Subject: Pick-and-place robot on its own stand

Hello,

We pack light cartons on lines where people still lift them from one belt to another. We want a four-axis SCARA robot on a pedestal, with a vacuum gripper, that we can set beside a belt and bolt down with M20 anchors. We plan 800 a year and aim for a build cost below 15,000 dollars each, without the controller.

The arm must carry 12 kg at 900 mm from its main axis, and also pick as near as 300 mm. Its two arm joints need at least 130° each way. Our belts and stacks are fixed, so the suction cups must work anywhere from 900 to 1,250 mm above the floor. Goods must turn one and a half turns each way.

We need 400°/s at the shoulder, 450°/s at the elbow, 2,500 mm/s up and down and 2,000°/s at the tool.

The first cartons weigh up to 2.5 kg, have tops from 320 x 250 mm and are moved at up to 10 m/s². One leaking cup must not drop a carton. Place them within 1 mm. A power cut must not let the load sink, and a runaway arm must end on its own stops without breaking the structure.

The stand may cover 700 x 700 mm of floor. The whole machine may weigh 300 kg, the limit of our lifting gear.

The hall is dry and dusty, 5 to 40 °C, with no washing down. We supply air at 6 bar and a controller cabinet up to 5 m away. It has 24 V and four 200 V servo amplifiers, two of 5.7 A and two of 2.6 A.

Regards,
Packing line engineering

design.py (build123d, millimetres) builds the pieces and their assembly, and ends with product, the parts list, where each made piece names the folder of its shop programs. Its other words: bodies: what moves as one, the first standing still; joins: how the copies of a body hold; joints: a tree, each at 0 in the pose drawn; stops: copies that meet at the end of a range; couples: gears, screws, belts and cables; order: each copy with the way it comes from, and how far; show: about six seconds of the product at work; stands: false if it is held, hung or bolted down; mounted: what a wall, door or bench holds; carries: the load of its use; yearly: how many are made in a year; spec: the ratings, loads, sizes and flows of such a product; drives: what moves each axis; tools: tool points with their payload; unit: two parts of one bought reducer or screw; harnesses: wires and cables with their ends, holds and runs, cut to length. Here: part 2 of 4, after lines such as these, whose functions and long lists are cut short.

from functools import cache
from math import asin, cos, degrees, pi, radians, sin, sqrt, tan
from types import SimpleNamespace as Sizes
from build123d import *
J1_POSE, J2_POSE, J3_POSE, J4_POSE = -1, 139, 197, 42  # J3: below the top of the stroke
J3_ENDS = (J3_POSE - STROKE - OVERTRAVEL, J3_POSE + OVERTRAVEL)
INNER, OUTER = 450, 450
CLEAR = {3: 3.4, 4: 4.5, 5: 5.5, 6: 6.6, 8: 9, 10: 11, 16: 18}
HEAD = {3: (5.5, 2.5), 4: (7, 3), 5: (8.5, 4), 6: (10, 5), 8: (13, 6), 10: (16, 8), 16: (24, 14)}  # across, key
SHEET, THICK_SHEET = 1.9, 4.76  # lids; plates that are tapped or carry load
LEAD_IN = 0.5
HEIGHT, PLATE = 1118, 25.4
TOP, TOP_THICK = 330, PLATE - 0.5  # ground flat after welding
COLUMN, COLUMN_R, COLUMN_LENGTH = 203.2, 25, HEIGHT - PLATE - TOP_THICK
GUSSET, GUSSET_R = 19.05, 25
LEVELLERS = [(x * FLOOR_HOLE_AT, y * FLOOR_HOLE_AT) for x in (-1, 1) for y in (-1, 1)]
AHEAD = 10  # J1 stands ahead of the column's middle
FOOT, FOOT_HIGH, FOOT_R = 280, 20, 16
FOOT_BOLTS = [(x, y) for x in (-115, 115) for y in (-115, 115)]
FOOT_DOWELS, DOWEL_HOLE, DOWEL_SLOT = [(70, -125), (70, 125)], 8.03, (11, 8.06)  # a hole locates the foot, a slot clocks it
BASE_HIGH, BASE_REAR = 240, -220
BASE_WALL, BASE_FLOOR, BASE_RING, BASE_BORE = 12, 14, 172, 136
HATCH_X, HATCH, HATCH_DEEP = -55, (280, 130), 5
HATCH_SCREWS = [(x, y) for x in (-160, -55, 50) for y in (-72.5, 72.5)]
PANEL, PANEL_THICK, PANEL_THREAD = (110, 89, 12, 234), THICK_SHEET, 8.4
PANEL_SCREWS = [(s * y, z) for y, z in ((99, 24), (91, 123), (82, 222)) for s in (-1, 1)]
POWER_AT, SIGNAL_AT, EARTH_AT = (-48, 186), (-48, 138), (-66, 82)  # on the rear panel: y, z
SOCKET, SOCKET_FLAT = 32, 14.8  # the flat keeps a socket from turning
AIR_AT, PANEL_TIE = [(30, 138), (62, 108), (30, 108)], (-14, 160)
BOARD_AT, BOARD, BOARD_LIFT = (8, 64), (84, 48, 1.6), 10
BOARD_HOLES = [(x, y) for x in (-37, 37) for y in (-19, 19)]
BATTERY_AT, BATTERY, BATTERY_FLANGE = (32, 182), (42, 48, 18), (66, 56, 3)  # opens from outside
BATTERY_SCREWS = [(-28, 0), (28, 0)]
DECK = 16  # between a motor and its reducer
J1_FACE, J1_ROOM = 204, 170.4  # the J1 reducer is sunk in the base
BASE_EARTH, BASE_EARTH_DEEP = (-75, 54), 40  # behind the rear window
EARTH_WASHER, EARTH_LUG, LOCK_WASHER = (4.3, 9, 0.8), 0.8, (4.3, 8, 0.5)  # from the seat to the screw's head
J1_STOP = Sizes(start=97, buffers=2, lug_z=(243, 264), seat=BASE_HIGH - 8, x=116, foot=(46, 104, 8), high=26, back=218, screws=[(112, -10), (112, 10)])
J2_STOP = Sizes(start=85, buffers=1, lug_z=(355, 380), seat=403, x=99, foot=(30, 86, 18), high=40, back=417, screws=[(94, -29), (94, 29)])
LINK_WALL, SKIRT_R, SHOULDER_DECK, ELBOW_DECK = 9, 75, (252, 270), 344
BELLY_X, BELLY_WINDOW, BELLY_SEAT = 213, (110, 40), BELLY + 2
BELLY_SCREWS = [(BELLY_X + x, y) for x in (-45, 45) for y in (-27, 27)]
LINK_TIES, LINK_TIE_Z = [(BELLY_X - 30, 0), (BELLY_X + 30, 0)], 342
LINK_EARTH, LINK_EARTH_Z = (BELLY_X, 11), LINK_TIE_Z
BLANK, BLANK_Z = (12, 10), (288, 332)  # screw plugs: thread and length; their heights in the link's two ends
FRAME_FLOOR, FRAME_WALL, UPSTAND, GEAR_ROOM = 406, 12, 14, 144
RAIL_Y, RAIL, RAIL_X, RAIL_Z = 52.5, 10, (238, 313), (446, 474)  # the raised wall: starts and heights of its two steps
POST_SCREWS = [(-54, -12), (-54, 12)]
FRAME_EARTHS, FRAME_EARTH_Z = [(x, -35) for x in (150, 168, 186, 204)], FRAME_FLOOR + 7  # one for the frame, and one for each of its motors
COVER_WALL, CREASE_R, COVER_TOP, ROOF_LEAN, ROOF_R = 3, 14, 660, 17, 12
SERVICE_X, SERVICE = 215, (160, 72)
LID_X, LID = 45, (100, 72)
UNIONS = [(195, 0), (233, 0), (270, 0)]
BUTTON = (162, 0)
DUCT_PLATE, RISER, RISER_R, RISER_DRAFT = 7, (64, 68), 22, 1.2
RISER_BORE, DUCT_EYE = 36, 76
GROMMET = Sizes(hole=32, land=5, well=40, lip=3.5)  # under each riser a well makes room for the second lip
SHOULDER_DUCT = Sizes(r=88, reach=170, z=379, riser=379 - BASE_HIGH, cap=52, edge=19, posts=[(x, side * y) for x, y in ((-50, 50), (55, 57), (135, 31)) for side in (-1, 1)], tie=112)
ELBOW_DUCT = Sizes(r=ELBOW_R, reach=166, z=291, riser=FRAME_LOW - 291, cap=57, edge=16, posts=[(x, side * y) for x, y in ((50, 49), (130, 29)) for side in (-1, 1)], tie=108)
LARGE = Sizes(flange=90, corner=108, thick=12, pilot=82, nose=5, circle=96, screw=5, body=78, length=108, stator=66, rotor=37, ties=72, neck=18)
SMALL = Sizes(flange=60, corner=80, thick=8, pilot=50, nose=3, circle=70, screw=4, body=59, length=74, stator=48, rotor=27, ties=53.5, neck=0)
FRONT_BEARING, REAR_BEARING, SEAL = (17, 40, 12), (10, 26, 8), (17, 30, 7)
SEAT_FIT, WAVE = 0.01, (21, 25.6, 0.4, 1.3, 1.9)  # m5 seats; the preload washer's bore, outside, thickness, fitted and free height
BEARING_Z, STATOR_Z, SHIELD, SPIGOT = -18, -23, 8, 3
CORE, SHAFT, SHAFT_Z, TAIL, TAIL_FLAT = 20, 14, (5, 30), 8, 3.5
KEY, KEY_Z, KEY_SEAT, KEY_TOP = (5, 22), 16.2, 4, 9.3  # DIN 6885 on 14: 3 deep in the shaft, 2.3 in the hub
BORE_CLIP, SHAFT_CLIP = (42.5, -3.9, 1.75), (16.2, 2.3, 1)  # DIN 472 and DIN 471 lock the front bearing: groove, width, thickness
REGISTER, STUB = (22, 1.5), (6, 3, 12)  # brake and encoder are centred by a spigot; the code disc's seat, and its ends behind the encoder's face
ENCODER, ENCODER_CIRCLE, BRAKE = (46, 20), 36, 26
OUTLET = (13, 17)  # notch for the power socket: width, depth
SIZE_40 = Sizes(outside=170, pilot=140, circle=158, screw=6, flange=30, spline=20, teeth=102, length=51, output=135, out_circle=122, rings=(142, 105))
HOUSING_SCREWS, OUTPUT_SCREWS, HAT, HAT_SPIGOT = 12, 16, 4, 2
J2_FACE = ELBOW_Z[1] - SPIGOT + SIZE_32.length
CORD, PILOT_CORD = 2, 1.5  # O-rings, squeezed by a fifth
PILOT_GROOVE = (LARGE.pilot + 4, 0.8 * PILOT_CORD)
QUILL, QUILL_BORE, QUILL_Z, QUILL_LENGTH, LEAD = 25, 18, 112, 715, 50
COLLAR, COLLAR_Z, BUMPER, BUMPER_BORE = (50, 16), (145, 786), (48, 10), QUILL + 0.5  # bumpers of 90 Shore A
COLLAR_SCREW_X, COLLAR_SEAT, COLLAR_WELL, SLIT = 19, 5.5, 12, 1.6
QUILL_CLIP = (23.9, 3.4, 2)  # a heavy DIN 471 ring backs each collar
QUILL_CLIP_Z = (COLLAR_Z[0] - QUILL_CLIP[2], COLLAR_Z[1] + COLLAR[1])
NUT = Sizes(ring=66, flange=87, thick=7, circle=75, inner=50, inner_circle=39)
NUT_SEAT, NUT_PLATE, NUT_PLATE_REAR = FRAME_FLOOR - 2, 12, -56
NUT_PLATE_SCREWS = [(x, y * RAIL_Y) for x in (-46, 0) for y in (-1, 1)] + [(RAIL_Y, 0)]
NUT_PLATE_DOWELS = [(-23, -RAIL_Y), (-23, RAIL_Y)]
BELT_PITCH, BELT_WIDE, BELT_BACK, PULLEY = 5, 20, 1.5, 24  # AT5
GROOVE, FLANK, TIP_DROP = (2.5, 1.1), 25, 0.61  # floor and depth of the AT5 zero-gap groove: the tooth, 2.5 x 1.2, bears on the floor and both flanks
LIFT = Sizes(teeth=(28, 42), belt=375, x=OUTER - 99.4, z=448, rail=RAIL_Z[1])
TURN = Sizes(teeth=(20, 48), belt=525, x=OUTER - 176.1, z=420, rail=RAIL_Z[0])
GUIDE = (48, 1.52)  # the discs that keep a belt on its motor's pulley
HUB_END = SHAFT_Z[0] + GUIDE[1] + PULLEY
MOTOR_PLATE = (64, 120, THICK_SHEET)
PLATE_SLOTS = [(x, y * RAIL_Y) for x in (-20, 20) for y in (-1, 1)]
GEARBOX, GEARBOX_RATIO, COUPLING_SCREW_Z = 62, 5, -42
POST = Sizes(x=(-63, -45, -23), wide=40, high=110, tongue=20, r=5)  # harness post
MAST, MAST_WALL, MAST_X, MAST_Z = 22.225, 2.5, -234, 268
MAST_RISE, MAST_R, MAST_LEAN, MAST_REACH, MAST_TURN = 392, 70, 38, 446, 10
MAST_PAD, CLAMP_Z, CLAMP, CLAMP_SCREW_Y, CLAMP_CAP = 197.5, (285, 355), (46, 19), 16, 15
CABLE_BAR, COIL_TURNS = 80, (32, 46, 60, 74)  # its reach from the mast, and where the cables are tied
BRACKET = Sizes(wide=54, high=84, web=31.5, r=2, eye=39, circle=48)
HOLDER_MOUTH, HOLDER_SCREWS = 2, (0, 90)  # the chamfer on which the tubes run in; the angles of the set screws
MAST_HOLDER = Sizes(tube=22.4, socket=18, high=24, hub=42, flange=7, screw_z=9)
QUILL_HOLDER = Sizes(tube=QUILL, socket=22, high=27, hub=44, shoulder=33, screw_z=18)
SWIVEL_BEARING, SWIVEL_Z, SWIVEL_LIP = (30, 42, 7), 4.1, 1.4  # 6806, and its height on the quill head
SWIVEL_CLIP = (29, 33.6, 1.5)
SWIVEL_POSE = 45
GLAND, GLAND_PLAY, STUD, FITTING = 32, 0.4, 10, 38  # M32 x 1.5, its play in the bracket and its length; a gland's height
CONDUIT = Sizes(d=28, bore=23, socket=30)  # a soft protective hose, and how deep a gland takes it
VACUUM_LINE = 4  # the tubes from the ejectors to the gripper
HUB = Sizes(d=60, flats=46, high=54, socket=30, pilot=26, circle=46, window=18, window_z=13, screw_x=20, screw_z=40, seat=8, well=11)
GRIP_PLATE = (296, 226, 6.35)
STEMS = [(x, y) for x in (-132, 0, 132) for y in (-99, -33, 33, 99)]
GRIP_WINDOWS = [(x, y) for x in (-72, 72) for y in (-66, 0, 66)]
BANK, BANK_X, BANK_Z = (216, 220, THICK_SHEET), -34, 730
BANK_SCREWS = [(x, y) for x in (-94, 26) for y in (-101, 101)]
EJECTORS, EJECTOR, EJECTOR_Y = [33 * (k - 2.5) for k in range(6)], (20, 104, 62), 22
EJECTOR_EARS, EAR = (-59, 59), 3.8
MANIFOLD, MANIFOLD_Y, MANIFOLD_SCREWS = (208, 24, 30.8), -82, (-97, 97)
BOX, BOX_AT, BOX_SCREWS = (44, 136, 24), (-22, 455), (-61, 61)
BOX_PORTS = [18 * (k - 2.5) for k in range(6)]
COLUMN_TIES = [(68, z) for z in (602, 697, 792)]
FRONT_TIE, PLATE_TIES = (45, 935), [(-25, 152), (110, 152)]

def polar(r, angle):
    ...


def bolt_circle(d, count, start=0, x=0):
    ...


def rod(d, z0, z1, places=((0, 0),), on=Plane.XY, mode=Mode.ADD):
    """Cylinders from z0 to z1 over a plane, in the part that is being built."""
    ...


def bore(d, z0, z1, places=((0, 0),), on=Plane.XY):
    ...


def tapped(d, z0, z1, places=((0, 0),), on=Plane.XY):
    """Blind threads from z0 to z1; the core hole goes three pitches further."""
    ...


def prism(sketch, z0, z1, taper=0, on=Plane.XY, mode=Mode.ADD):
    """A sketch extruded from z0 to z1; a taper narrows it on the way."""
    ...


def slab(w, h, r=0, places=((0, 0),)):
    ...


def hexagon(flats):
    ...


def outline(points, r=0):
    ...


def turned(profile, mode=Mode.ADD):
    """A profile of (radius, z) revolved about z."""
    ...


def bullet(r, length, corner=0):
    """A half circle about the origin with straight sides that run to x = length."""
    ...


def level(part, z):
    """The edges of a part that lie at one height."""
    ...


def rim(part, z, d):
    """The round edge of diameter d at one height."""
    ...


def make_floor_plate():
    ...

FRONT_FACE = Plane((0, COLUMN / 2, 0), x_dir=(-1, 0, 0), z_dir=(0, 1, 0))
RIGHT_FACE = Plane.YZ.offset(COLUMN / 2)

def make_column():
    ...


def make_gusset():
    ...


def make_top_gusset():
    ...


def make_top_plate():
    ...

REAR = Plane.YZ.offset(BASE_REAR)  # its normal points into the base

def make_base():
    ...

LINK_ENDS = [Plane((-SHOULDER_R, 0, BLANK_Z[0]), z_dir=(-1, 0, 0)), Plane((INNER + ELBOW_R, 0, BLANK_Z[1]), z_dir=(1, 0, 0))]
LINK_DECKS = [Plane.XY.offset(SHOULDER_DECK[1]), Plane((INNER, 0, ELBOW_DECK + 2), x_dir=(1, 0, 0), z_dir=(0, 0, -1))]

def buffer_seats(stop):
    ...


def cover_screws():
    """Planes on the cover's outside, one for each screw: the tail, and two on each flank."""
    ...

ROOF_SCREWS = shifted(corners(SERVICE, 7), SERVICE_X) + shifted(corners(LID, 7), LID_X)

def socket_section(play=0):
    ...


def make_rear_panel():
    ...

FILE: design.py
def make_bottom_lid():
    with BuildPart() as part:
        prism(slab(HATCH[0] + 28, HATCH[1] + 28, 30, [(HATCH_X, 0)]), 0, SHEET)
        bore(CLEAR[4], 0, SHEET, HATCH_SCREWS)
    return part.part


def make_belly_lid():
    with BuildPart() as part:
        prism(slab(BELLY_WINDOW[0] + 26, BELLY_WINDOW[1] + 26, 12, [(BELLY_X, 0)]), 0, SHEET)
        bore(CLEAR[4], 0, SHEET, BELLY_SCREWS)
    return part.part


def make_service_panel():
    with BuildPart() as part:
        prism(slab(*SERVICE, 8, [(SERVICE_X, 0)]), 0, SHEET)
        bore(CLEAR[3], 0, SHEET, ROOF_SCREWS[:4])
        bore(10.4, 0, SHEET, UNIONS + [BUTTON])
    return part.part


def make_top_lid():
    with BuildPart() as part:
        prism(slab(*LID, 8, [(LID_X, 0)]), 0, SHEET)
        bore(CLEAR[3], 0, SHEET, ROOF_SCREWS[4:])
    return part.part


def make_harness_post():
    (heel, neck, face), t = POST.x, THICK_SHEET
    with BuildPart() as part:
        prism(outline([(heel, 0), (face, 0), (face, POST.high), (face - t, POST.high), (face - t, t), (heel, t)]),
              -POST.tongue / 2, POST.tongue / 2, on=Plane.XZ)
        for (x, z), r in (((face, 0), POST.r + t), ((face - t, t), POST.r)):
            fillet(part.edges().filter_by(Axis.Y).sort_by_distance((x, 0, z))[0], r)
        prism(slab(neck - heel, POST.wide, 4, [((heel + neck) / 2, 0)]), 0, t)
        bore(CLEAR[4], 0, t, POST_SCREWS)
    return part.part


# ---- Servomotors
def square_flange(motor):
    with BuildSketch() as sketch:
        Rectangle(motor.flange, motor.flange)
        Circle(motor.corner / 2, mode=Mode.INTERSECT)
    return sketch.sketch


def housing_profile(motor):
    """Front, outside and bore, each from the end that it is turned from."""
    c, end, pilot, seat, bearing = LEAD_IN, -motor.length, motor.pilot / 2 - 0.02, motor.stator / 2, FRONT_BEARING[1] / 2 - 0.01  # N7
    floor = BEARING_Z + FRONT_BEARING[2]
    front = [(pilot - c, motor.nose), (pilot, motor.nose - c), (pilot, 0), (motor.corner / 2, 0)]
    outside = [(motor.body / 2, end), (motor.body / 2, -motor.thick), (motor.corner / 2, -motor.thick)]
    inside = [(seat + c, end), (seat, end + c), (seat, STATOR_Z), (bearing + c, STATOR_Z), (bearing, STATOR_Z + c), (bearing, floor),
              (SEAL[1] / 2, floor), (SEAL[1] / 2, motor.nose - c), (SEAL[1] / 2 + c, motor.nose)]
    return front, outside, inside


BEARING_FRONT = BEARING_Z + FRONT_BEARING[2]
BORE_GROOVE, SHAFT_GROOVE = (BEARING_Z - BORE_CLIP[2], BEARING_Z + 0.1), (BEARING_FRONT - 0.1, BEARING_FRONT + SHAFT_CLIP[2])


def shaft_groove(d, z0, z1):
    turned([(d / 2, z0), (d, z0), (d, z1), (d / 2, z1)], Mode.SUBTRACT)


def motor_housing(motor):
    front, outside, inside = housing_profile(motor)
    with BuildPart() as part:
        turned(inside + front + outside[::-1])
        bore(BORE_CLIP[0], *BORE_GROOVE)
        prism(slab(motor.flange, motor.flange), -motor.length, motor.nose, mode=Mode.INTERSECT)
        bore(CLEAR[motor.screw], -motor.thick, 0, bolt_circle(motor.circle, 4, 45))
        tapped(3, -motor.length, 9 - motor.length, bolt_circle(motor.ties, 4, 45))
        prism(slab(motor.body / 2, OUTLET[0], places=[(motor.body / 2, 0)]), -motor.length, OUTLET[1] - motor.length, mode=Mode.SUBTRACT)
    return part.part


def shield_profile(motor):
    c, spigot, seat, floor = LEAD_IN, motor.stator / 2 - 0.02, REAR_BEARING[1] / 2 + 0.005, SPIGOT - REAR_BEARING[2] - WAVE[3]  # H7: the ring slides
    outside = [(spigot - c, SPIGOT), (spigot, SPIGOT - c), (spigot, 0), (motor.body / 2, 0), (motor.body / 2, -SHIELD)]
    return outside, [(seat + c, SPIGOT), (seat, SPIGOT - c), (seat, floor), (seat - 2, floor), (seat - 2, -SHIELD)]


def motor_shield(motor):
    outside, inside = shield_profile(motor)
    with BuildPart() as part:
        turned(outside + inside[::-1])
        bore(CLEAR[3], -SHIELD, 0, bolt_circle(motor.ties, 4, 45))
        bore(3, -SHIELD, SPIGOT, bolt_circle(ENCODER_CIRCLE, 2, 90))
    return part.part


def shaft_profile(motor, brake=0, stock=0):
    """Drive end and tail, each from its tip to the core; stock lies on the seats that are ground."""
    c, (shoulder, tip), (step, end) = LEAD_IN, (z + motor.neck for z in SHAFT_Z), (-motor.length - SHIELD - brake - z for z in STUB[1:])
    out, tail, stub, neck, seat = SHAFT / 2 - 0.01, TAIL / 2 - 0.01, STUB[0] / 2 - 0.005, FRONT_BEARING[0] / 2 - 0.3, SPIGOT - motor.length
    front, rear = ((bearing[0] + SEAT_FIT) / 2 + stock for bearing in (FRONT_BEARING, REAR_BEARING))
    drive = [(out - c, tip), (out, tip - c), (out, shoulder), (neck, shoulder), (neck, SHAFT_Z[0]), (front, SHAFT_Z[0] - 1), (front, BEARING_Z), (CORE / 2, BEARING_Z)]
    back = [(stub - c, end), (stub, end + c), (stub, step), (tail, step), (tail, seat - 9), (rear - stock - c, seat - 9), (rear, seat - 9 + c), (rear, seat), (SHAFT / 2, seat),
            (SHAFT / 2, seat + 6), (CORE / 2 - c, seat + 6), (CORE / 2, seat + 6 + c)]
    return list(dict.fromkeys(drive)), back


def key_shape():
    with BuildSketch() as sketch:
        with Locations((0, KEY_Z)):
            SlotOverall(KEY[1], KEY[0], rotation=90)
    return sketch.sketch


def drive_end(neck=0):
    """Keyseat to DIN 6885 and the thread for the end screw."""
    prism(key_shape().moved(Pos(0, neck)), KEY_SEAT, SHAFT, on=Plane.YZ, mode=Mode.SUBTRACT)
    tapped(5, SHAFT_Z[1] + neck, SHAFT_Z[1] + neck - 11)


def keyed_bore(z0, z1):
    bore(SHAFT, z0, z1)
    prism(slab(KEY_TOP, KEY[0], places=[(KEY_TOP / 2, 0)]), z0, z1, mode=Mode.SUBTRACT)


def flatted_bore(z0, z1):
    with BuildSketch() as sketch:
        Circle(TAIL / 2 + 0.01)
        split(bisect_by=Plane.YZ.offset(TAIL_FLAT + 0.02), keep=Keep.BOTTOM)
    prism(sketch.sketch, z0, z1, mode=Mode.SUBTRACT)


def motor_shaft(motor, brake=0):
    drive, back = shaft_profile(motor, brake)
    with BuildPart() as part:
        turned([(0, drive[0][1]), *drive, *back[::-1], (0, back[0][1])])
        drive_end(motor.neck)
        shaft_groove(SHAFT_CLIP[0], *SHAFT_GROOVE)
        tapped(3, back[0][1], back[0][1] + 7)
        if brake:
            prism(slab(2, TAIL, places=[(TAIL_FLAT + 1, 0)]), back[0][1], -motor.length - SHIELD, mode=Mode.SUBTRACT)
    return part.part


def make_large_housing():
    return motor_housing(LARGE)


def make_small_housing():
    return motor_housing(SMALL)


def make_large_shield():
    return motor_shield(LARGE)


def make_small_shield():
    return motor_shield(SMALL)


def make_large_shaft():
    return motor_shaft(LARGE)


def make_small_shaft():
    return motor_shaft(SMALL, BRAKE)


def make_wave_washer():
    """Three waves at their free height, about the middle of the gap that they sit in."""
    inside, outside, thick, gap, free = WAVE
    swing = (free - thick) / 2
    with BuildPart() as part:
        with BuildLine(mode=Mode.PRIVATE):
            rims = [Spline([(*polar(d / 2, a), (gap - thick) / 2 + swing * cos(radians(3 * a))) for a in range(0, 360, 15)], periodic=True) for d in (inside, outside)]
        add(Solid.extrude(Face.make_surface_from_curves(*(edge.edge() for edge in rims)), (0, 0, thick)))
    return part.part


def power_socket_at(motor):
    return motor.body / 2 + 10, 0, 10.5 - motor.length


def stator(motor):
    """Potted winding and laminations, with the keyed power socket."""
    x, _, z = power_socket_at(motor)
    with BuildPart() as part:
        rod(motor.stator - 0.04, 4 - motor.length, STATOR_Z)
        prism(slab(12, 12, places=[(0, z)]), 0, x, on=Plane.YZ)
        prism(slab(9.8, 9.8, places=[(0, z)]), x - 9, x, on=Plane.YZ, mode=Mode.SUBTRACT)
        bore(motor.rotor + 1, -motor.length, 0)
    return part.part


def ring(inside, outside, high):
    with BuildPart() as part:
        rod(outside, 0, high)
        bore(inside, 0, high)
    return part.part


def circlip(groove, wide, thick):
    """A retaining ring as it sits in its groove; its width counts outward from the groove's floor, and halves toward the lugs."""
    (inside, inside_x), (outside, outside_x) = sorted([(groove, 0), (groove + 1.5 * wide, -wide / 4)])
    eye = groove / 2 + 0.8 * wide
    lugs = [polar(eye, side * degrees(1.1 * wide / eye)) for side in (-1, 1)]
    with BuildPart() as part:
        rod(outside, 0, thick, [(outside_x, 0)])
        bore(inside, 0, thick, [(inside_x, 0)])
        rod(1.4 * abs(wide), 0, thick, lugs)
        bore(0.6 * abs(wide), 0, thick, lugs)
        prism(slab(groove, abs(wide), places=[(groove / 2, 0)]), 0, thick, mode=Mode.SUBTRACT)
    return part.part


def rear_ring(seat, track):
    r, wide = track / 2, REAR_BEARING[2]
    with BuildPart() as part:
        turned([(seat / 2, 0), (r, 0), (r, wide / 2 - 1), (r - 1, wide / 2 - 0.7), (r - 1, wide / 2 + 0.7), (r, wide / 2 + 1), (r, wide), (seat / 2, wide)])
    return part.part


ENCODER_SOCKET, BRAKE_SOCKET = (ENCODER[0] / 2 + 5, 0, -12), (SMALL.body / 2 + 6, 0, -14)


def register_spigot():
    r, high = REGISTER[0] / 2 - 0.01, REGISTER[1]
    turned([(9, 0), (r, 0), (r, high - 0.3), (r - 0.3, high), (9, high)])


def make_encoder():
    d, high = ENCODER
    x, _, z = ENCODER_SOCKET
    with BuildPart() as part:
        rod(d, -high, 0)
        fillet(level(part, -high), 1.5)
        prism(slab(17, 8, places=[(0, z)]), 0, x, on=Plane.YZ)
        prism(slab(14, 4.7, places=[(0, z)]), x - 4.5, x, on=Plane.YZ, mode=Mode.SUBTRACT)
        register_spigot()
        turned([(0, 0), (9, 0), (9, -2), (14.5, -2), (14.5, 4 - high), (3.5, 4 - high), (3.5, -high), (0, -high)], Mode.SUBTRACT)
        bore(CLEAR[3], -high, 0, bolt_circle(ENCODER_CIRCLE, 2, 90))
    return part.part


def make_code_disc():
    with BuildPart() as part:
        rod(13, -STUB[2] - 2, -STUB[1])
        rod(27, -9, -8)
        bore(STUB[0], -STUB[2] - 0.5, 0)
        bore(CLEAR[3], -STUB[2] - 2, 0)
    return part.part


def make_brake():
    x, _, z = BRAKE_SOCKET
    with BuildPart() as part:
        turned([(9, 0), (SMALL.body / 2, 0), (SMALL.body / 2, -BRAKE), (9, -BRAKE), (9, -7), (22, -7), (22, -3), (9, -3)])
        register_spigot()
        bore(REGISTER[0], -BRAKE, REGISTER[1] + 0.5 - BRAKE)
        prism(slab(10, 8, places=[(0, z)]), x - 8, x, on=Plane.YZ)
        prism(slab(7.5, 5.9, places=[(0, z)]), x - 5, x, on=Plane.YZ, mode=Mode.SUBTRACT)
        bore(CLEAR[3], -BRAKE, 0, bolt_circle(SMALL.ties, 4, 45))
        bore(3, -BRAKE, 8 - BRAKE, bolt_circle(ENCODER_CIRCLE, 2, 90))
    return part.part


def make_brake_disc():
    with BuildPart() as part:
        rod(16, -14, -1)
        rod(42, -6.85, -3.15)
        flatted_bore(-14, -1)
    return part.part


def make_key():
    with BuildPart() as part:
        prism(key_shape(), KEY_SEAT, KEY_SEAT + KEY[0], on=Plane.YZ)
    return part.part


# ---- Reducers
def adapter_profile():
    """The outside from the reducer's face, and the bore from the motor's; z = 0 on the motor's flange."""
    c, r, gear, motor, top = LEAD_IN, SIZE_40.outside / 2, SIZE_40.pilot / 2 - 0.02, LARGE.pilot / 2, DECK + HAT_SPIGOT
    groove, sunk = PILOT_GROOVE[0] / 2, PILOT_GROOVE[1]
    outside = [(gear - c, top), (gear, top - c), (gear, DECK), (r - c, DECK), (r, DECK - c), (r, c), (r - c, 0)]
    return outside, [(groove, 0), (groove, sunk), (motor + 0.3, sunk), (motor, sunk + 0.3), (motor, top)]


def make_motor_adapter():
    outside, inside = adapter_profile()
    with BuildPart() as part:
        turned(outside + inside)
        bore(CLEAR[SIZE_40.screw], 0, DECK, gear_screws(SIZE_40))
        tapped(LARGE.screw, 0, 10, bolt_circle(LARGE.circle, 4, 45))
    return part.part


def ring_groove(bore_d, z0, z1):
    r = bore_d / 2
    turned([(r - 0.1, z0), (r + 1.3 * CORD, z0), (r + 1.3 * CORD, z1), (r - 0.1, z1)], Mode.SUBTRACT)


def gear_screws(size):
    return bolt_circle(size.circle, HOUSING_SCREWS, 180 / HOUSING_SCREWS)


def output_screws(size, x=0):
    return bolt_circle(size.out_circle, OUTPUT_SCREWS, x=x)


def circular_spline(size):
    r, low, top = size.output / 2 - 0.02, size.length - size.spline, size.length
    with BuildPart() as part:
        turned([(size.teeth / 2, low), (r, low), (r, top - LEAD_IN), (r - LEAD_IN, top), (size.teeth / 2, top)])
        ring_groove(size.rings[1], top - 0.8 * CORD, top)
        bore(CLEAR[size.screw], low, top, output_screws(size))
    return part.part


def race_height(size):
    return (HAT + size.flange) / 2


def raceway(size, play, low, top):
    r, z = size.output / 2 - 0.02 + play, race_height(size)
    return [(r, low), (r, z - 4), (r + 4, z), (r, z + 4), (r, top)]


def output_bearing(size):
    """The crossed-roller bearing's outer ring."""
    with BuildPart() as part:
        turned([*raceway(size, 0.06, HAT, size.flange), (size.outside / 2, size.flange), (size.outside / 2, HAT)])
        bore(CLEAR[size.screw], HAT, size.flange, gear_screws(size))
    return part.part


def output_flange(size):
    """The inner ring with its rollers."""
    r, low, top = size.teeth / 2 + 2, HAT + 2, size.length - size.spline
    with BuildPart() as part:
        turned([(r, low), *raceway(size, 0, low, top), (r, top)])
        bore(size.screw, top - 14, top, output_screws(size))
    return part.part


def flexspline(size):
    r, wall, top, pilot = size.teeth / 2 - 0.05, 0.9, size.length - 1, size.pilot / 2
    with BuildPart() as part:
        turned([(pilot + LEAD_IN, 0), (size.outside / 2, 0), (size.outside / 2, HAT), (r + 3, HAT), (r, HAT + 3), (r, top), (r - wall, top),
                (r - wall, HAT + 2.6), (r + 2.6, HAT - wall), (pilot, HAT - wall), (pilot, LEAD_IN)])
        ring_groove(size.rings[0], 0, 0.8 * CORD)
        bore(CLEAR[size.screw], 0, HAT, gear_screws(size))
    return part.part


def wave_generator(size):
    r, low, top = size.teeth / 2 - 1, SHAFT_Z[0] + LARGE.neck - DECK, HUB_END + LARGE.neck - DECK
    z0, z1 = size.length - size.spline + 2, size.length - 2
    with BuildPart() as part:
        turned([(0, low), (13, low), (13, top - 7), (r - 10, top - 7), (r - 10, z0), (r, z0), (r, z1), (r - 18, z1), (r - 18, top), (0, top)])
        keyed_bore(low, top)
    return part.part


def make_gearbox():
    with BuildPart() as part:
        rod(SMALL.body - 1, -GEARBOX, 0)
        rod(SMALL.pilot - 0.04, 0, SPIGOT)
        prism(square_flange(SMALL), -SMALL.thick, 0)
        prism(square_flange(SMALL).rotate(Axis.Z, 45), -GEARBOX, 10 - GEARBOX)
        turned([(0, SPIGOT), (8.55, SPIGOT), (8.55, -11.9), (20, -11.9), (20, -29.1), (14.1, -29.1), (14.1, -52.1), (13.05, -52.1),
                (13.05, 3.5 - GEARBOX), (SMALL.pilot / 2, 3.5 - GEARBOX), (SMALL.pilot / 2, -GEARBOX), (0, -GEARBOX)], Mode.SUBTRACT)
        bore(CLEAR[4], -SMALL.thick, 0, bolt_circle(SMALL.circle, 4, 45))
        bore(4, -GEARBOX, 10 - GEARBOX, bolt_circle(SMALL.circle, 4))
        bore(8, 0, SMALL.body / 2, [(0, COUPLING_SCREW_Z)], Plane.YZ.rotated((0, 0, 45)))  # for the key to the coupling's screw
    return part.part


def make_planet_carrier():
    with BuildPart() as part:
        rod(39.8, -29, -12)
        rod(FRONT_BEARING[0], -12, SHAFT_Z[0])
        rod(SHAFT - 0.02, *SHAFT_Z)
        chamfer(level(part, SHAFT_Z[1]), LEAD_IN)
        bore(10.2, -29, -18)
        drive_end()
    return part.part


def make_sun_coupling():
    with BuildPart() as part:
        rod(26, SHAFT_Z[0] - GEARBOX, -52)
        rod(28, -52, -30)
        rod(10, -30, -19)
        keyed_bore(-GEARBOX, SHAFT_Z[1] + 0.5 - GEARBOX)
        bore(5, -SHAFT, 0, [(0, COUPLING_SCREW_Z)], Plane.YZ)
    return part.part


# ---- Belt drives
def tip_radius(teeth):
    return round(BELT_PITCH * teeth / (2 * pi) - TIP_DROP, 2)


def toothed_section(teeth):
    """The corners of zero-gap AT5 pulley bar."""
    tip, (wide, deep) = tip_radius(teeth), GROOVE
    side = [(r, degrees(asin(half / r))) for r, half in ((tip - deep, wide / 2), (tip, wide / 2 + deep * tan(radians(FLANK))))]
    groove = [(r, -a) for r, a in side[::-1]] + side
    return [polar(r, a + 360 * k / teeth) for k in range(teeth) for r, a in groove]


def motor_pulley(teeth):
    with BuildPart() as part:
        prism(outline(toothed_section(teeth)), 0, PULLEY)
        bore(SHAFT, 0, PULLEY)
        chamfer(rim(part, 0, SHAFT) + rim(part, PULLEY, SHAFT), LEAD_IN)
        keyed_bore(0, PULLEY)
    return part.part


NUT_PULLEY_BORE = [(NUT.inner / 2 + LEAD_IN, 0), (NUT.inner / 2, LEAD_IN), (NUT.inner / 2, 2), (QUILL / 2 + 1.5, 2), (QUILL / 2 + 1.5, PULLEY)]
PULLEY_SCREWS, PULLEY_SEAT = bolt_circle(NUT.inner_circle, 6), PULLEY - 5


def nut_pulley(teeth):
    with BuildPart() as part:
        prism(outline(toothed_section(teeth)), 0, PULLEY)
        turned([*NUT_PULLEY_BORE, (0, PULLEY), (0, 0)], Mode.SUBTRACT)
        bore(CLEAR[4], 0, PULLEY, PULLEY_SCREWS)
        bore(8, PULLEY_SEAT, PULLEY, PULLEY_SCREWS)
    return part.part


def make_lift_motor_pulley():
    return motor_pulley(LIFT.teeth[0])


def make_roll_motor_pulley():
    return motor_pulley(TURN.teeth[0])


def make_screw_nut_pulley():
    return nut_pulley(LIFT.teeth[1])


def make_spline_nut_pulley():
    return nut_pulley(TURN.teeth[1])


def belt(drive):
    with BuildPart() as part:
        with BuildSketch():
            for lift, mode in ((BELT_BACK, Mode.ADD), (0.02, Mode.SUBTRACT)):
                small, big = (tip_radius(teeth) + lift for teeth in drive.teeth)
                angle = 90 + degrees(asin((big - small) / (OUTER - drive.x)))
                (x0, y0), (x1, y1) = polar(small, angle), polar(big, angle)
                with BuildLine():
                    a = ThreePointArc((drive.x + x0, y0), (drive.x - small, 0), (drive.x + x0, -y0))
                    b = ThreePointArc((OUTER + x1, -y1), (OUTER + big, 0), (OUTER + x1, y1))
                    Line(a @ 1, b @ 0)
                    Line(b @ 1, a @ 0)
                make_face(mode=mode)
        extrude(amount=BELT_WIDE)
    return part.part


def make_inner_belt_guide():
    with BuildPart() as part:
        add(ring(SHAFT + 0.3, *GUIDE))
        prism(slab(KEY_TOP + 0.4, KEY[0] + 0.5, places=[(KEY_TOP / 2, 0)]), 0, GUIDE[1], mode=Mode.SUBTRACT)
    return part.part


def make_outer_belt_guide():
    return ring(CLEAR[5], *GUIDE)


def make_motor_plate():
    length, width, thick = MOTOR_PLATE
    with BuildPart() as part:
        with BuildSketch():
            RectangleRounded(length, width, 6)
            with Locations(*PLATE_SLOTS):
                SlotCenterToCenter(6, CLEAR[5], mode=Mode.SUBTRACT)  # the belt is tensioned here
        extrude(amount=thick)
        bore(SMALL.pilot + 0.3, 0, thick)
        bore(4, 0, thick, bolt_circle(SMALL.circle, 4, 45))
    return part.part


def nut_plate_outline():
    return bullet(RAIL_Y + RAIL / 2, NUT_PLATE_REAR, 6)


def make_nut_plate():
    with BuildPart() as part:
        prism(nut_plate_outline(), 0, NUT_PLATE)
        bore(NUT.ring, 0, NUT_PLATE)
        chamfer(rim(part, NUT_PLATE, NUT.ring), LEAD_IN)
        bore(5, 0, NUT_PLATE, bolt_circle(NUT.circle, 6, 30))
        bore(CLEAR[5], 0, NUT_PLATE, NUT_PLATE_SCREWS)
        bore(4.02, 0, NUT_PLATE, NUT_PLATE_DOWELS)
    return part.part


# ---- Ball screw spline
SPLINE_NUT = [z - NUT_SEAT for z in (COLLAR_Z[0] + COLLAR[1] + BUMPER[1] + J3_ENDS[1], TURN.z + 2)]  # its ends, from its flange
SCREW_NUT = [z - RAIL_Z[1] - NUT_PLATE for z in (LIFT.z + PULLEY - 2, COLLAR_Z[1] - BUMPER[1] + J3_ENDS[0])]
QUILL_FLAT = QUILL / 2 - 0.5


def make_quill():
    """Both kinds of ball track run out at the top, where the nuts go on."""
    first, turns, r = 60, 14, QUILL / 2
    with BuildPart() as groove:
        with BuildLine():
            Helix(LEAD, LEAD, r + 0.7)
        with BuildSketch(Plane.XZ):
            with Locations((r + 0.7, 0)):
                Circle(1.9)
        sweep(is_frenet=True)
    with BuildPart() as part:
        rod(QUILL - 0.02, 0, QUILL_LENGTH)  # 25 h7 tool seat
        chamfer(part.edges().filter_by(GeomType.CIRCLE), LEAD_IN)
        for k in range(turns):
            add(groove.part.moved(Pos(0, 0, first + k * LEAD) * Rot(0, 0, 45)), mode=Mode.SUBTRACT)
        bore(4.4, first - 10, QUILL_LENGTH, bolt_circle(QUILL + 1.4, 4, 45))
        bore(QUILL_BORE, 0, QUILL_LENGTH)
        for z0, z1 in ((2, 27), (QUILL_LENGTH - 20, QUILL_LENGTH - 1.5)):
            prism(slab(QUILL, 2, places=[(0, QUILL_FLAT + 1)]), z0, z1, mode=Mode.SUBTRACT)
        for z in QUILL_CLIP_Z:
            shaft_groove(QUILL_CLIP[0], z - QUILL_Z - 0.05, z - QUILL_Z + QUILL_CLIP[2] + 0.1)
    return part.part


NUT_RACE = [(0, -10), (0, -4), (3, -1), (0, 2), (0, 7)]  # the support bearing's balls, about the flange

def make_nut_housing():
    r = NUT.ring / 2 - 0.02
    with BuildPart() as part:
        turned([*[(NUT.inner / 2 + 0.04 + u, z) for u, z in NUT_RACE], (NUT.flange / 2, NUT.thick), (NUT.flange / 2, 0), (r, 0), (r, LEAD_IN - 10), (r - LEAD_IN, -10)])
        bore(CLEAR[5], 0, NUT.thick, bolt_circle(NUT.circle, 6))
    return part.part


def rotary_nut(low, high, pulley_end):
    r, inside = NUT.inner / 2 - 0.02, QUILL / 2 + 0.02
    with BuildPart() as part:
        turned([(inside, low), (r, low), *[(r + u, z) for u, z in NUT_RACE[1:-1]], (r, high), (inside, high)])
        bore(4, pulley_end - 10, pulley_end + 10, PULLEY_SCREWS)
    return part.part


def make_bumper():
    return ring(BUMPER_BORE, *BUMPER)


def make_stop_collar():
    d, high = COLLAR
    screw = [(COLLAR_SCREW_X, high / 2)]
    with BuildPart() as part:
        add(ring(QUILL, d, high))
        chamfer(part.edges().filter_by(GeomType.CIRCLE), LEAD_IN)
        prism(slab(d / 2, SLIT, places=[(d / 2, 0)]), 0, high, mode=Mode.SUBTRACT)
        bore(5, -d / 2, 0, screw, Plane.XZ)
        bore(CLEAR[5], 0, COLLAR_SEAT, screw, Plane.XZ)
        bore(COLLAR_WELL, COLLAR_SEAT, d / 2, screw, Plane.XZ)
    return part.part


# ---- Mast, hose brackets and swivel
def mast_tip():
    """The mast's free end, in its own frame: it rises along z and leans toward +x."""
    run, rise = polar(MAST_R, MAST_LEAN)
    return Pos(MAST_R - run, 0, MAST_RISE + rise) * Rot(0, MAST_LEAN, 0) * Pos(0, 0, MAST_REACH)


def make_mast():
    with BuildPart() as part:
        with BuildLine(Plane.XZ):
            upright = Line((0, 0), (0, MAST_RISE))
            bend = JernArc(upright @ 1, upright % 1, MAST_R, -MAST_LEAN)
            PolarLine((MAST_R - polar(MAST_R, MAST_LEAN)[0], MAST_RISE + polar(MAST_R, MAST_LEAN)[1]), MAST_REACH, 90 - MAST_LEAN)
        with BuildSketch():
            Circle(MAST / 2)
            Circle(MAST / 2 - MAST_WALL, mode=Mode.SUBTRACT)
        sweep()
    return part.part


def clamp_outline(depth):
    """Half of a mast clamp; the halves stand 1 apart, so that the screws squeeze the tube."""
    with BuildSketch() as sketch:
        with Locations(((depth + 0.5) / 2, 0)):
            RectangleRounded(depth - 0.5, CLAMP[0], 2)
        Circle(MAST / 2, mode=Mode.SUBTRACT)
    return sketch.sketch


def clamp_half(depth):
    with BuildPart() as part:
        prism(clamp_outline(depth), -CLAMP[1] / 2, CLAMP[1] / 2)
        bore(CLEAR[5], 0, depth, [(-CLAMP_SCREW_Y, 0), (CLAMP_SCREW_Y, 0)], Plane.YZ)
    return part.part


def make_mast_saddle():
    return clamp_half(-MAST_X - MAST_PAD)


def make_mast_clamp():
    return clamp_half(CLAMP_CAP)


def make_cable_bar():
    with BuildPart() as part:
        prism(slab(CLAMP[1], CABLE_BAR + CLAMP[0] / 2, 4, [(0, (CLAMP[0] / 2 - CABLE_BAR) / 2)]), 0, THICK_SHEET)
        bore(CLEAR[5], 0, THICK_SHEET, [(0, -CLAMP_SCREW_Y), (0, CLAMP_SCREW_Y)])
        prism(slab(9, 4, 1, [(0, 7 - y) for y in COIL_TURNS]), 0, THICK_SHEET, mode=Mode.SUBTRACT)
    return part.part


BRACKET_SCREWS = bolt_circle(BRACKET.circle, 4, 45)
SWIVEL_TOP = SWIVEL_Z + SWIVEL_BEARING[2]


def holder_bore(holder):
    """The socket and the way for the tubes, from the bottom up."""
    c, tube, r = LEAD_IN, holder.tube / 2, QUILL_BORE / 2
    return [(tube + c, 0), (tube, c), (tube, holder.socket), (r, holder.socket), (r, holder.high - HOLDER_MOUTH), (r + HOLDER_MOUTH, holder.high)]


def holder_screws(holder):
    """A plane on the axis for each set screw; its normal points outward."""
    return [Plane((0, 0, holder.screw_z), z_dir=(*polar(1, angle), 0)) for angle in HOLDER_SCREWS]


def hose_holder(holder, outside):
    with BuildPart() as part:
        turned(outside + holder_bore(holder)[::-1])
        for plane in holder_screws(holder):
            bore(6, 0, holder.hub / 2, on=plane)
    return part.part


def mast_head_outside():
    c, hub, r, high = LEAD_IN, MAST_HOLDER.hub / 2, BRACKET.wide / 2, MAST_HOLDER.high
    return [(hub - c, 0), (hub, c), (hub, high - MAST_HOLDER.flange), (r, high - MAST_HOLDER.flange), (r, high)]


def make_mast_head():
    with BuildPart() as part:
        add(hose_holder(MAST_HOLDER, mast_head_outside()))
        bore(3, MAST_HOLDER.high - MAST_HOLDER.flange, MAST_HOLDER.high, BRACKET_SCREWS)
    return part.part


def quill_head_outside():
    c, seat, shoulder, r, z = 0.3, (SWIVEL_BEARING[0] + SEAT_FIT) / 2, QUILL_HOLDER.shoulder / 2, QUILL_HOLDER.hub / 2, SWIVEL_TOP + SWIVEL_LIP + 1
    return [(seat - c, 0), (seat, c), (seat, SWIVEL_TOP), (shoulder, SWIVEL_TOP), (shoulder, z), (r, z), (r, QUILL_HOLDER.high)]


SWIVEL_GROOVE = (SWIVEL_Z - SWIVEL_CLIP[2] - 0.1, SWIVEL_Z)


def make_quill_head():
    """The swivel's spindle: it turns with the quill, inside a ball bearing."""
    with BuildPart() as part:
        add(hose_holder(QUILL_HOLDER, quill_head_outside()))
        shaft_groove(SWIVEL_CLIP[0], *SWIVEL_GROOVE)
    return part.part


def swivel_ring(seat, side):
    inside, outside, high = SWIVEL_BEARING
    track = (inside + outside) / 4 + side * 0.03
    with BuildPart() as part:
        turned([(seat / 2, 0), (track, 0), (track, high / 2 - 1), (track + 1, high / 2), (track, high / 2 + 1), (track, high), (seat / 2, high)])
    return part.part


def make_swivel_clip():
    groove, outside, thick = SWIVEL_CLIP
    with BuildPart() as part:
        add(ring(groove, outside, thick))
        prism(slab(groove, 3, places=[(groove / 2, 0)]), 0, thick, mode=Mode.SUBTRACT)
    return part.part


def sleeve_bore():
    c, seat, eye, high = LEAD_IN, (SWIVEL_BEARING[1] - SEAT_FIT) / 2, BRACKET.eye / 2, SWIVEL_BEARING[2]
    return [(seat + c, 0), (seat, c), (seat, high), (eye, high), (eye, high + SWIVEL_LIP)]


def make_swivel_sleeve():
    """The bearing's housing; the hose bracket closes it from below."""
    r, high = BRACKET.wide / 2, SWIVEL_BEARING[2] + SWIVEL_LIP
    with BuildPart() as part:
        turned([*sleeve_bore(), (r, high), (r, 0)])
        bore(3, 0, high, BRACKET_SCREWS)
    return part.part


def make_hose_bracket():
    """A bent C that holds a gland over the open end of the mast or the quill. The upper small holes pass the key to the screws."""
    t, web, high, r = SHEET, -BRACKET.web, BRACKET.high, BRACKET.wide / 2
    with BuildPart() as part:
        prism(outline([(r, 0), (web, 0), (web, high), (r, high), (r, high - t), (web + t, high - t), (web + t, t), (r, t)]), -r, r, on=Plane.XZ)
        for x, bend in ((web, BRACKET.r + t), (web + t, BRACKET.r)):
            fillet(part.edges().filter_by(Axis.Y).filter_by_position(Axis.X, x - 0.01, x + 0.01), bend)
        prism(bullet(r, web), 0, high, mode=Mode.INTERSECT)
        bore(BRACKET.eye, 0, t)
        bore(GLAND + GLAND_PLAY, high - t, high)
        bore(CLEAR[3], 0, high, BRACKET_SCREWS)
    return part.part


def make_hose_fitting():
    """A gland that grips the hose: the tubes only pass through it."""
    with BuildPart() as part:
        turned([(0, -STUD), (GLAND / 2, -STUD), (GLAND / 2, 6), (17.5, 6), (17.5, FITTING - 5), (16, FITTING), (0, FITTING)])
        prism(hexagon(36), 0, 6)
        bore(CONDUIT.bore, -STUD, FITTING)
        bore(CONDUIT.d, FITTING - CONDUIT.socket, FITTING)
    return part.part


# ---- Gripper
def hub_profile():
    c, r, pilot, floor = LEAD_IN, HUB.d / 2, HUB.pilot / 2, HUB.high - HUB.socket
    outside = [(pilot - c, -SPIGOT), (pilot, c - SPIGOT), (pilot, 0), (r, 0), (r, HUB.high - c), (r - c, HUB.high)]
    return outside, [(QUILL / 2 + c, HUB.high), (QUILL / 2, HUB.high - c), (QUILL / 2, floor), (10, floor), (10, -SPIGOT)]


HUB_CLAMP = [(side * HUB.screw_x, HUB.screw_z) for side in (-1, 1)]


def make_gripper_hub():
    """Slit down to its windows: two M6 draw the halves onto the quill and hold 50 N m; the set screw only clocks it."""
    outside, inside = hub_profile()
    with BuildPart() as part:
        turned(outside + inside)
        prism(slab(HUB.d + 2, HUB.flats), -SPIGOT, HUB.high, mode=Mode.INTERSECT)
        bore(HUB.window, -HUB.d / 2, HUB.d / 2, [(0, HUB.window_z)], Plane.YZ)
        prism(slab(HUB.d + 2, SLIT), HUB.window_z, HUB.high, mode=Mode.SUBTRACT)
        bore(6, -HUB.d / 2, 0, [*HUB_CLAMP, (0, HUB.screw_z)], Plane.XZ)
        bore(CLEAR[6], 0, HUB.seat, HUB_CLAMP, Plane.XZ)
        bore(HUB.well, HUB.seat, HUB.d / 2, HUB_CLAMP, Plane.XZ)
        tapped(6, 0, 15.5, bolt_circle(HUB.circle, 4, 45))
    return part.part


def make_gripper_plate():
    length, width, thick = GRIP_PLATE
    with BuildPart() as part:
        prism(slab(length, width, 12), 0, thick)
        prism(slab(76, 34, 12, GRIP_WINDOWS), 0, thick, mode=Mode.SUBTRACT)
        bore(10.5, 0, thick, STEMS)
        bore(HUB.pilot + 0.3, 0, thick)
        bore(CLEAR[6], 0, thick, bolt_circle(HUB.circle, 4, 45))
    return part.part


STEM_TOP, PORT = 14, (13, 8)  # a stem's top over the plate's underside; its fitting's ports: out, up


def make_suction_stem():
    cup = [(5, -82), (5, -86), (8.5, -89), (5.5, -92), (8.5, -95), (5.5, -98), (9, -104), (7.5, -104), (1.5, -99)]
    with BuildPart() as part:
        turned([(1.5, STEM_TOP), (5, STEM_TOP), (5, -4), (7.5, -4), (7.5, -82), *cup])
        prism(hexagon(16), -4, 0)
        bore(3, -4, 0)
        bore(5, STEM_TOP - 6, STEM_TOP)
    return part.part


def stem_fitting(*ports):
    with BuildPart() as part:
        rod(5, -4, 0)
        rod(10, 0, PORT[1] + 6)
        for plane in ports:
            rod(8.5, 0, PORT[0], [(0, PORT[1])], plane)
        for plane in ports:
            bore(4, 0, PORT[0], [(0, PORT[1])], plane)
        bore(2.5, -4, PORT[1])
    return part.part


# ---- Ejectors, manifold and distribution box
BANK_THREADS = [(x, EJECTOR_Y + y) for x in EJECTORS for y in EJECTOR_EARS] + [(x, MANIFOLD_Y) for x in MANIFOLD_SCREWS]
SUPPLY_PORT, VACUUM_PORT, SENSOR_PORT = 16, 16, 48  # how far they stand off the plate


def make_ejector_plate():
    with BuildPart() as part:
        prism(slab(*BANK[:2], 6), 0, BANK[2])
        bore(CLEAR[6], 0, BANK[2], BANK_SCREWS)
        bore(4, 0, BANK[2], BANK_THREADS)
    return part.part


def make_ejector():
    wide, tall, deep = EJECTOR
    with BuildPart() as part:
        prism(slab(wide, tall, 2), 0, deep)
        prism(slab(wide - 4, tall + 26, 3), 0, EAR)
        prism(slab(wide - 2, 26, 2, [(0, -30), (0, 0)]), deep, deep + 10)  # supply and blow-off valves
        rod(14, deep, deep + 5, [(0, 34)])  # filter
        bore(CLEAR[4], 0, EAR, [(0, y) for y in EJECTOR_EARS])
        bore(6, tall / 2, tall / 2 - 12, [(0, SUPPLY_PORT)], Plane.XZ)
        bore(VACUUM_LINE, -tall / 2, tall / 2, [(0, VACUUM_PORT)], Plane.XZ)
        bore(8, -tall / 2, 8 - tall / 2, [(0, SENSOR_PORT)], Plane.XZ)
    return part.part


def make_manifold():
    length, tall, deep = MANIFOLD
    with BuildPart() as part:
        prism(slab(length, tall, 2), 0, deep)
        rod(16, deep, deep + 14, [(EJECTORS[-1], 0)])  # shop air comes in here
        bore(8, SUPPLY_PORT, deep + 14, [(EJECTORS[-1], 0)])
        bore(9, EJECTORS[0] - 6, EJECTORS[-1] + 6, [(0, SUPPLY_PORT)], Plane.YZ)
        bore(6, -tall / 2, 0, [(x, SUPPLY_PORT) for x in EJECTORS], Plane.XZ)
        bore(CLEAR[4], 0, deep, [(x, 0) for x in MANIFOLD_SCREWS])
    return part.part


def make_distribution_box():
    wide, tall, deep = BOX
    with BuildPart() as part:
        prism(slab(wide, tall, 6), 0, deep)
        fillet(level(part, deep), 2)
        rod(13, deep, deep + 2, [(0, y) for y in BOX_PORTS])
        bore(8, deep - 6, deep + 2, [(0, y) for y in BOX_PORTS])
        bore(CLEAR[4], 0, deep, [(0, y) for y in BOX_SCREWS])
        bore(8, deep - 7, deep, [(0, y) for y in BOX_SCREWS])
    return part.part


# ---- Small bought parts
def make_levelling_screw():
    with BuildPart() as part:
        turned([(0, 0), (7, 0), (8, 1), (8, 64), (19, 69), (19, 74), (17, 76), (0, 76)])
        prism(hexagon(19), 58, 66)
    return part.part


UNION_PORT = (14, 0, -11)


def make_air_union():
    x, _, z = UNION_PORT
    with BuildPart() as part:
        rod(10, z - 5, 14)
        rod(8.5, 14, 30)
        prism(hexagon(14), -4, 0)
        rod(8.5, 0, x, [(0, z)], Plane.YZ)
        bore(4, 0, x, [(0, z)], Plane.YZ)
        bore(4.2, z - 2.5, 30)
    return part.part


def make_release_button():
    with BuildPart() as part:
        rod(14, -16, 0)
        rod(10, 0, 8)
        rod(6, 8, 11)
        prism(slab(5.9, 7.5), -16, -11, mode=Mode.SUBTRACT)  # socket for a JST XH plug
    return part.part


SOCKET_BACK, PLUG = 16, 58


def make_socket():
    """z = 0 on the panel's outside, +z into the base."""
    with BuildPart() as part:
        prism(socket_section(), 0, SOCKET_BACK)
        rod(38, -4, 0)
        rod(28, -18, -4)
    return part.part


def make_plug():
    with BuildPart() as part:
        turned([(14, -7), (17, -7), (17, -26), (15, -28), (15, -48), (9, -PLUG), (0, -PLUG), (0, -18), (14, -18)])
    return part.part


def make_battery():
    """z = 0 on the panel's outside, +z into the base."""
    (length, width, deep), flange = BATTERY, BATTERY_FLANGE[2]
    with BuildPart() as part:
        prism(slab(length, width, 4), -flange - 3, PANEL_THICK + deep)  # its lid stands proud
        prism(slab(*BATTERY_FLANGE[:2], 6), -flange, 0)
        bore(CLEAR[3], -flange, 0, BATTERY_SCREWS)
    return part.part


def make_encoder_board():
    with BuildPart() as part:
        prism(slab(*BOARD[:2]), 0, BOARD[2])
        bore(3.2, 0, BOARD[2], BOARD_HOLES)
    return part.part


def make_spacer():
    with BuildPart() as part:
        prism(hexagon(5.5), 0, BOARD_LIFT)
        rod(3, -4, 0)
        bore(3, 3, BOARD_LIFT)
    return part.part


SADDLE = 7


def make_tie_mount():
    """The bundle lies along x."""
    with BuildPart() as part:
        prism(slab(18, 14, 3), 0, SADDLE)
        prism(slab(3, 2, places=[(-6, 4.5), (6, 4.5)]), -7, 7, on=Plane.XZ, mode=Mode.SUBTRACT)
        bore(CLEAR[4], 0, 2)
        bore(8.4, 2, SADDLE)
    return part.part


def grommet(hole, land):
    """Its groove holds the wall between two lips; the tapered one is folded through the hole"""
    r, lip = hole / 2, hole / 2 + GROMMET.lip
    with BuildPart() as part:
        turned([(r - 2.5, -land - 1.2), (r - 1, -land - 2.7), (r, -land - 2.7), (lip, -land - 1.2), (lip, -land), (r + 0.15, -land),
                (r + 0.15, 0), (lip, 0), (lip, 2), (r - 1, 2), (r - 2.5, 0.5)])
    return part.part


def o_ring(inside, cord=CORD):
    with BuildPart() as part:
        Torus((inside + cord) / 2, cord / 2)
    return part.part


@cache
def cap_screw(d, length):
    across, key = HEAD[d]
    with BuildPart() as part:
        turned([(0, -length), (0.4 * d, -length), (d / 2, 0.1 * d - length), (d / 2, 0), (across / 2, 0), (across / 2, 0.9 * d), (across / 2 - 0.1 * d, d), (0, d)])
        prism(hexagon(key), 0.45 * d, d, mode=Mode.SUBTRACT)
    return part.part


@cache
def button_screw(d, length):
    with BuildPart() as part:
        turned([(0, -length), (0.4 * d, -length), (d / 2, 0.1 * d - length), (d / 2, 0), (0.95 * d, 0), (0.95 * d, 0.1 * d), (0.75 * d, 0.35 * d), (0.4 * d, 0.55 * d), (0, 0.55 * d)])
        prism(hexagon(0.62 * d), 0.2 * d, d, mode=Mode.SUBTRACT)
    return part.part


@cache
def set_screw(d, length):
    with BuildPart() as part:
        turned([(0, -length), (0.4 * d, -length), (d / 2, 0.1 * d - length), (d / 2, 0), (0, 0)])
        prism(hexagon(d / 2), -d / 2, 0, mode=Mode.SUBTRACT)
    return part.part


def make_tapping_screw():
    with BuildPart() as part:
        turned([(0, -9.5), (0.3, -9.5), (1.45, -7.2), (1.45, 0), (2.75, 0), (2.75, 1.4), (1.8, 2.4), (0, 2.4)])
        for size in ((3, 0.7), (0.7, 3)):
            prism(slab(*size), 1.1, 2.4, mode=Mode.SUBTRACT)
    return part.part


@cache
def dowel(d, length):
    with BuildPart() as part:
        rod(d, 0, length)
        chamfer(part.edges().filter_by(GeomType.CIRCLE), d / 10)
    return part.part


@cache
def nut(d, flats, high):
    with BuildPart() as part:
        prism(hexagon(flats), 0, high)
        bore(d, 0, high)
    return part.part


# ---- Where the links and units stand
def up(z):
    return Pos(0, 0, z)


def spin(angle):
    return Rot(0, 0, angle)


def at(frame, places, z=0, turn=Location()):
    return [frame * Pos(x, y, z) * turn for x, y in places]


FLIP = Rot(180, 0, 0)
BASE = Pos(0, AHEAD, HEIGHT) * spin(90)
LINK = BASE * spin(J1_POSE)
ARM = LINK * Pos(INNER, 0, 0) * spin(J2_POSE)
NUTS = ARM * Pos(OUTER, 0, 0)
TOOL = NUTS * spin(J4_POSE)
SHOULDER_WAY = BASE * up(SHOULDER_DUCT.z) * spin(180)
ELBOW_WAY = ARM * up(ELBOW_DUCT.z) * FLIP
PANEL_IN = BASE * REAR.location
PANEL_OUT = PANEL_IN * up(-PANEL_THICK)
GEAR_1, GEAR_2 = BASE * up(J1_FACE), ARM * up(J2_FACE) * FLIP
OUTPUT_1, OUTPUT_2 = LINK * up(J1_FACE), LINK * Pos(INNER, 0, J2_FACE) * FLIP
STOP_1, STOP_2 = BASE * up(J1_STOP.seat) * spin(180), ARM * up(J2_STOP.seat) * FLIP
BUFFERS = [place * plane.location for place, stop in ((STOP_1, J1_STOP), (STOP_2, J2_STOP)) for plane in buffer_seats(stop)]
DECKS = [LINK * plane.location for plane in LINK_DECKS]
BLANKS = [*DECKS, *[LINK * plane.location * up(BLANK[1] - LINK_WALL + 0.5) for plane in LINK_ENDS]]
COVER_SCREWS = [ARM * plane.location for plane in cover_screws()]
POST_FOOT = ARM * Pos(ELBOW_DUCT.reach, 0, FRAME_FLOOR) * spin(180)
PLATES = [ARM * Pos(drive.x, 0, drive.rail) for drive in (LIFT, TURN)]
PLANETS = PLATES[1] * up(MOTOR_PLATE[2]) * FLIP
MOTORS = [GEAR_1 * up(-DECK) * spin(180), GEAR_2 * up(-DECK), PLATES[0] * up(MOTOR_PLATE[2]) * FLIP * spin(-90), PLANETS * up(-GEARBOX) * spin(-135)]
FRAMES = [LARGE, LARGE, SMALL, SMALL]
SHIELDS = [place * up(-motor.length) for place, motor in zip(MOTORS, FRAMES)]
ENCODERS = [place * up(-SHIELD - brake) for place, brake in zip(SHIELDS, (0, 0, BRAKE, BRAKE))]
SHAFT_ENDS = [place * up(motor.neck) for place, motor in zip(MOTORS, FRAMES)]
DRIVE_ENDS = [*SHAFT_ENDS[:3], PLANETS]
END_WASHERS = [place * up(HUB_END + guide) for place, guide in zip(DRIVE_ENDS, (0, 0, GUIDE[1], GUIDE[1]))]
SPLINE_PULLEY, SCREW_PULLEY = TOOL * up(TURN.z), NUTS * up(LIFT.z + PULLEY) * FLIP
NUT_HOUSINGS = [NUTS * up(NUT_SEAT), NUTS * up(RAIL_Z[1] + NUT_PLATE) * spin(30)]
MAST_FOOT = BASE * Pos(MAST_X, 0, MAST_Z) * spin(MAST_TURN)
MAST_HEAD = MAST_FOOT * mast_tip() * up(-MAST_HOLDER.socket)
CLAMPS = [BASE * Pos(MAST_X, 0, z) for z in CLAMP_Z]
CLAMP_BACKS = [place * Pos(-CLAMP_CAP, 0) * Rot(0, -90, 0) for place in CLAMPS]
QUILL_HEAD = TOOL * up(QUILL_Z + QUILL_LENGTH - QUILL_HOLDER.socket)
SWIVEL = QUILL_HEAD * up(SWIVEL_Z) * spin(SWIVEL_POSE)
BRACKETS = [MAST_HEAD * up(MAST_HOLDER.high) * spin(90), SWIVEL * up(-SHEET)]
GLANDS = [place * up(BRACKET.high) for place in BRACKETS]
# Of the quill head's set screws, the second bears on the quill's flat
SET_SCREWS = [place * plane.location * up(r + 10) for place, holder, radii in ((MAST_HEAD, MAST_HOLDER, [MAST / 2] * 2), (QUILL_HEAD, QUILL_HOLDER, [QUILL / 2, QUILL_FLAT]))
              for plane, r in zip(holder_screws(holder), radii)]
GRIPPER = TOOL * up(QUILL_Z + HUB.socket - HUB.high)
GRIP_FACE = GRIPPER * up(-GRIP_PLATE[2])
BANK_FACE = FRONT_FACE.location * Pos(-BANK_X, BANK_Z, BANK[2])
BOX_FACE = RIGHT_FACE.location * Pos(*BOX_AT)
UNION_PLACES = [PANEL_IN * Pos(*place) * FLIP * spin(turn) for place, turn in zip(AIR_AT, (165, 205, 180))] + at(ARM, UNIONS, COVER_TOP, spin(-90))
# Each vacuum line feeds the tee on an inner stem, and from there the stem beside it: the tee's place, its turn, and its feed port's angle
TEES = [((132, 33), 90, 90), ((132, -33), 180, 0), ((0, 33), 0, 0), ((-132, -33), 270, 90), ((-132, 33), 0, 0), ((0, -33), 180, 0)]
TEE_PLACES = [GRIP_FACE * Pos(x, y, STEM_TOP) * spin(turn) for (x, y), turn, _ in TEES]
ELBOW_PLACES = [GRIP_FACE * Pos(x, 3 * y, STEM_TOP) * spin(-90 if y > 0 else 90) for (x, y), *_ in TEES]
TIES = [PANEL_IN * Pos(*PANEL_TIE) * spin(90), SHOULDER_WAY * Pos(SHOULDER_DUCT.tie, 0, DUCT_PLATE) * spin(180), *at(LINK, LINK_TIES, LINK_TIE_Z, FLIP),
        ELBOW_WAY * Pos(ELBOW_DUCT.tie, 0, DUCT_PLATE), *at(RIGHT_FACE.location, COLUMN_TIES, 0, spin(90)),
        FRONT_FACE.location * Pos(*FRONT_TIE) * spin(90), *at(BASE, PLATE_TIES[::-1])]
CABLE_ENTRIES = [BASE * Pos(-SHOULDER_DUCT.reach, 0, BASE_HIGH - BASE_WALL) * Rot(0, 180, 0), ARM * Pos(ELBOW_DUCT.reach, 0, FRAME_FLOOR)]
EARTHS = [PANEL_IN * Pos(*EARTH_AT), PANEL_IN * Pos(*BASE_EARTH, BASE_EARTH_DEEP) * FLIP, LINK * Pos(*LINK_EARTH, LINK_EARTH_Z) * FLIP, *at(ARM, FRAME_EARTHS, FRAME_EARTH_Z)]
EARTH_LOCKS = [place * up(EARTH_WASHER[2] + EARTH_LUG) for place in EARTHS]
SIDEWAYS = Rot(-90, 0, 0)  # a screw's head toward +y

if __name__ == "__main__":
    def each(places, piece):
        return [place * piece for place in places]

    assembly = Compound(children=[
        Location() * make_floor_plate(),  # Floor plate-1
        Location() * make_column(),  # Column-1
        *each([spin(90 * k) * Pos(COLUMN / 2, GUSSET / 2, PLATE) * Rot(90, 0, 0) for k in range(4)], make_gusset()),  # Gusset
        *each([spin(90 * k) * Pos(COLUMN / 2, -GUSSET / 2, HEIGHT - TOP_THICK) * Rot(-90, 0, 0) for k in range(4)], make_top_gusset()),  # Top gusset
        BASE * up(-TOP_THICK) * make_top_plate(),  # Top plate-1
        *each(at(Location(), LEVELLERS), make_levelling_screw()),  # Levelling screw
        BASE * make_base(),  # Base-1
        *each(at(BASE, FOOT_DOWELS, -16), dowel(8, 30)),  # Foot dowel
        *each(at(BASE, FOOT_BOLTS, FOOT_HIGH), ring(17, 30, 3)),  # Foot washer
        *each(at(BASE, FOOT_BOLTS, FOOT_HIGH + 3), cap_screw(16, 45)),  # Foot bolt
        BASE * up(HATCH_DEEP - SHEET) * make_bottom_lid(),  # Bottom lid-1
        *each(at(BASE, HATCH_SCREWS, HATCH_DEEP - SHEET, FLIP), button_screw(4, 10)),  # Lid screw
        PANEL_OUT * make_rear_panel(),  # Rear panel-1
        *each(at(PANEL_OUT, PANEL_SCREWS, 0, FLIP), button_screw(4, 12)),  # Panel screw
        *each(at(PANEL_OUT, [POWER_AT, SIGNAL_AT]), make_socket()),  # Socket
        *each(at(PANEL_IN, [POWER_AT, SIGNAL_AT]), nut(SOCKET, 36, 4)),  # Socket nut
        *each(at(PANEL_OUT, [POWER_AT, SIGNAL_AT]), make_plug()),  # Plug
        *each(EARTHS, ring(*EARTH_WASHER)),  # Earth washer
        *each(EARTH_LOCKS, ring(*LOCK_WASHER)),  # Earth lock washer
        EARTH_LOCKS[0] * up(LOCK_WASHER[2]) * cap_screw(4, 6),  # Panel earth screw-1
        *each([place * up(LOCK_WASHER[2]) for place in EARTH_LOCKS[1:]], cap_screw(4, 10)),  # Earth screw
        *each(CABLE_ENTRIES, grommet(GROMMET.hole, GROMMET.land)),  # Grommet
        *each([place * up(DUCT_PLATE) for place in (SHOULDER_WAY, ELBOW_WAY)], grommet(DUCT_EYE, DUCT_PLATE)),  # Eye liner
        *each(at(PANEL_IN * Pos(*BOARD_AT), BOARD_HOLES), make_spacer()),  # Spacer
        PANEL_IN * Pos(*BOARD_AT, BOARD_LIFT) * make_encoder_board(),  # Encoder board-1
        *each(at(PANEL_IN * Pos(*BOARD_AT), BOARD_HOLES, BOARD_LIFT + BOARD[2]), cap_screw(3, 6)),  # Board screw
        PANEL_OUT * Pos(*BATTERY_AT) * make_battery(),  # Battery-1
        *each(at(PANEL_OUT * Pos(*BATTERY_AT), BATTERY_SCREWS, -BATTERY_FLANGE[2], FLIP), cap_screw(3, 6)),  # Board screw
        *each(MOTORS[:2], make_large_housing()),  # Large motor housing
        *each(MOTORS[2:], make_small_housing()),  # Small motor housing
        *each(MOTORS[:2], stator(LARGE)),  # Large stator
        *each(MOTORS[2:], stator(SMALL)),  # Small stator
        *each([place * up(11) for place in SHIELDS[:2]], ring(CORE + 0.04, LARGE.rotor, LARGE.length - 38)),  # Large rotor
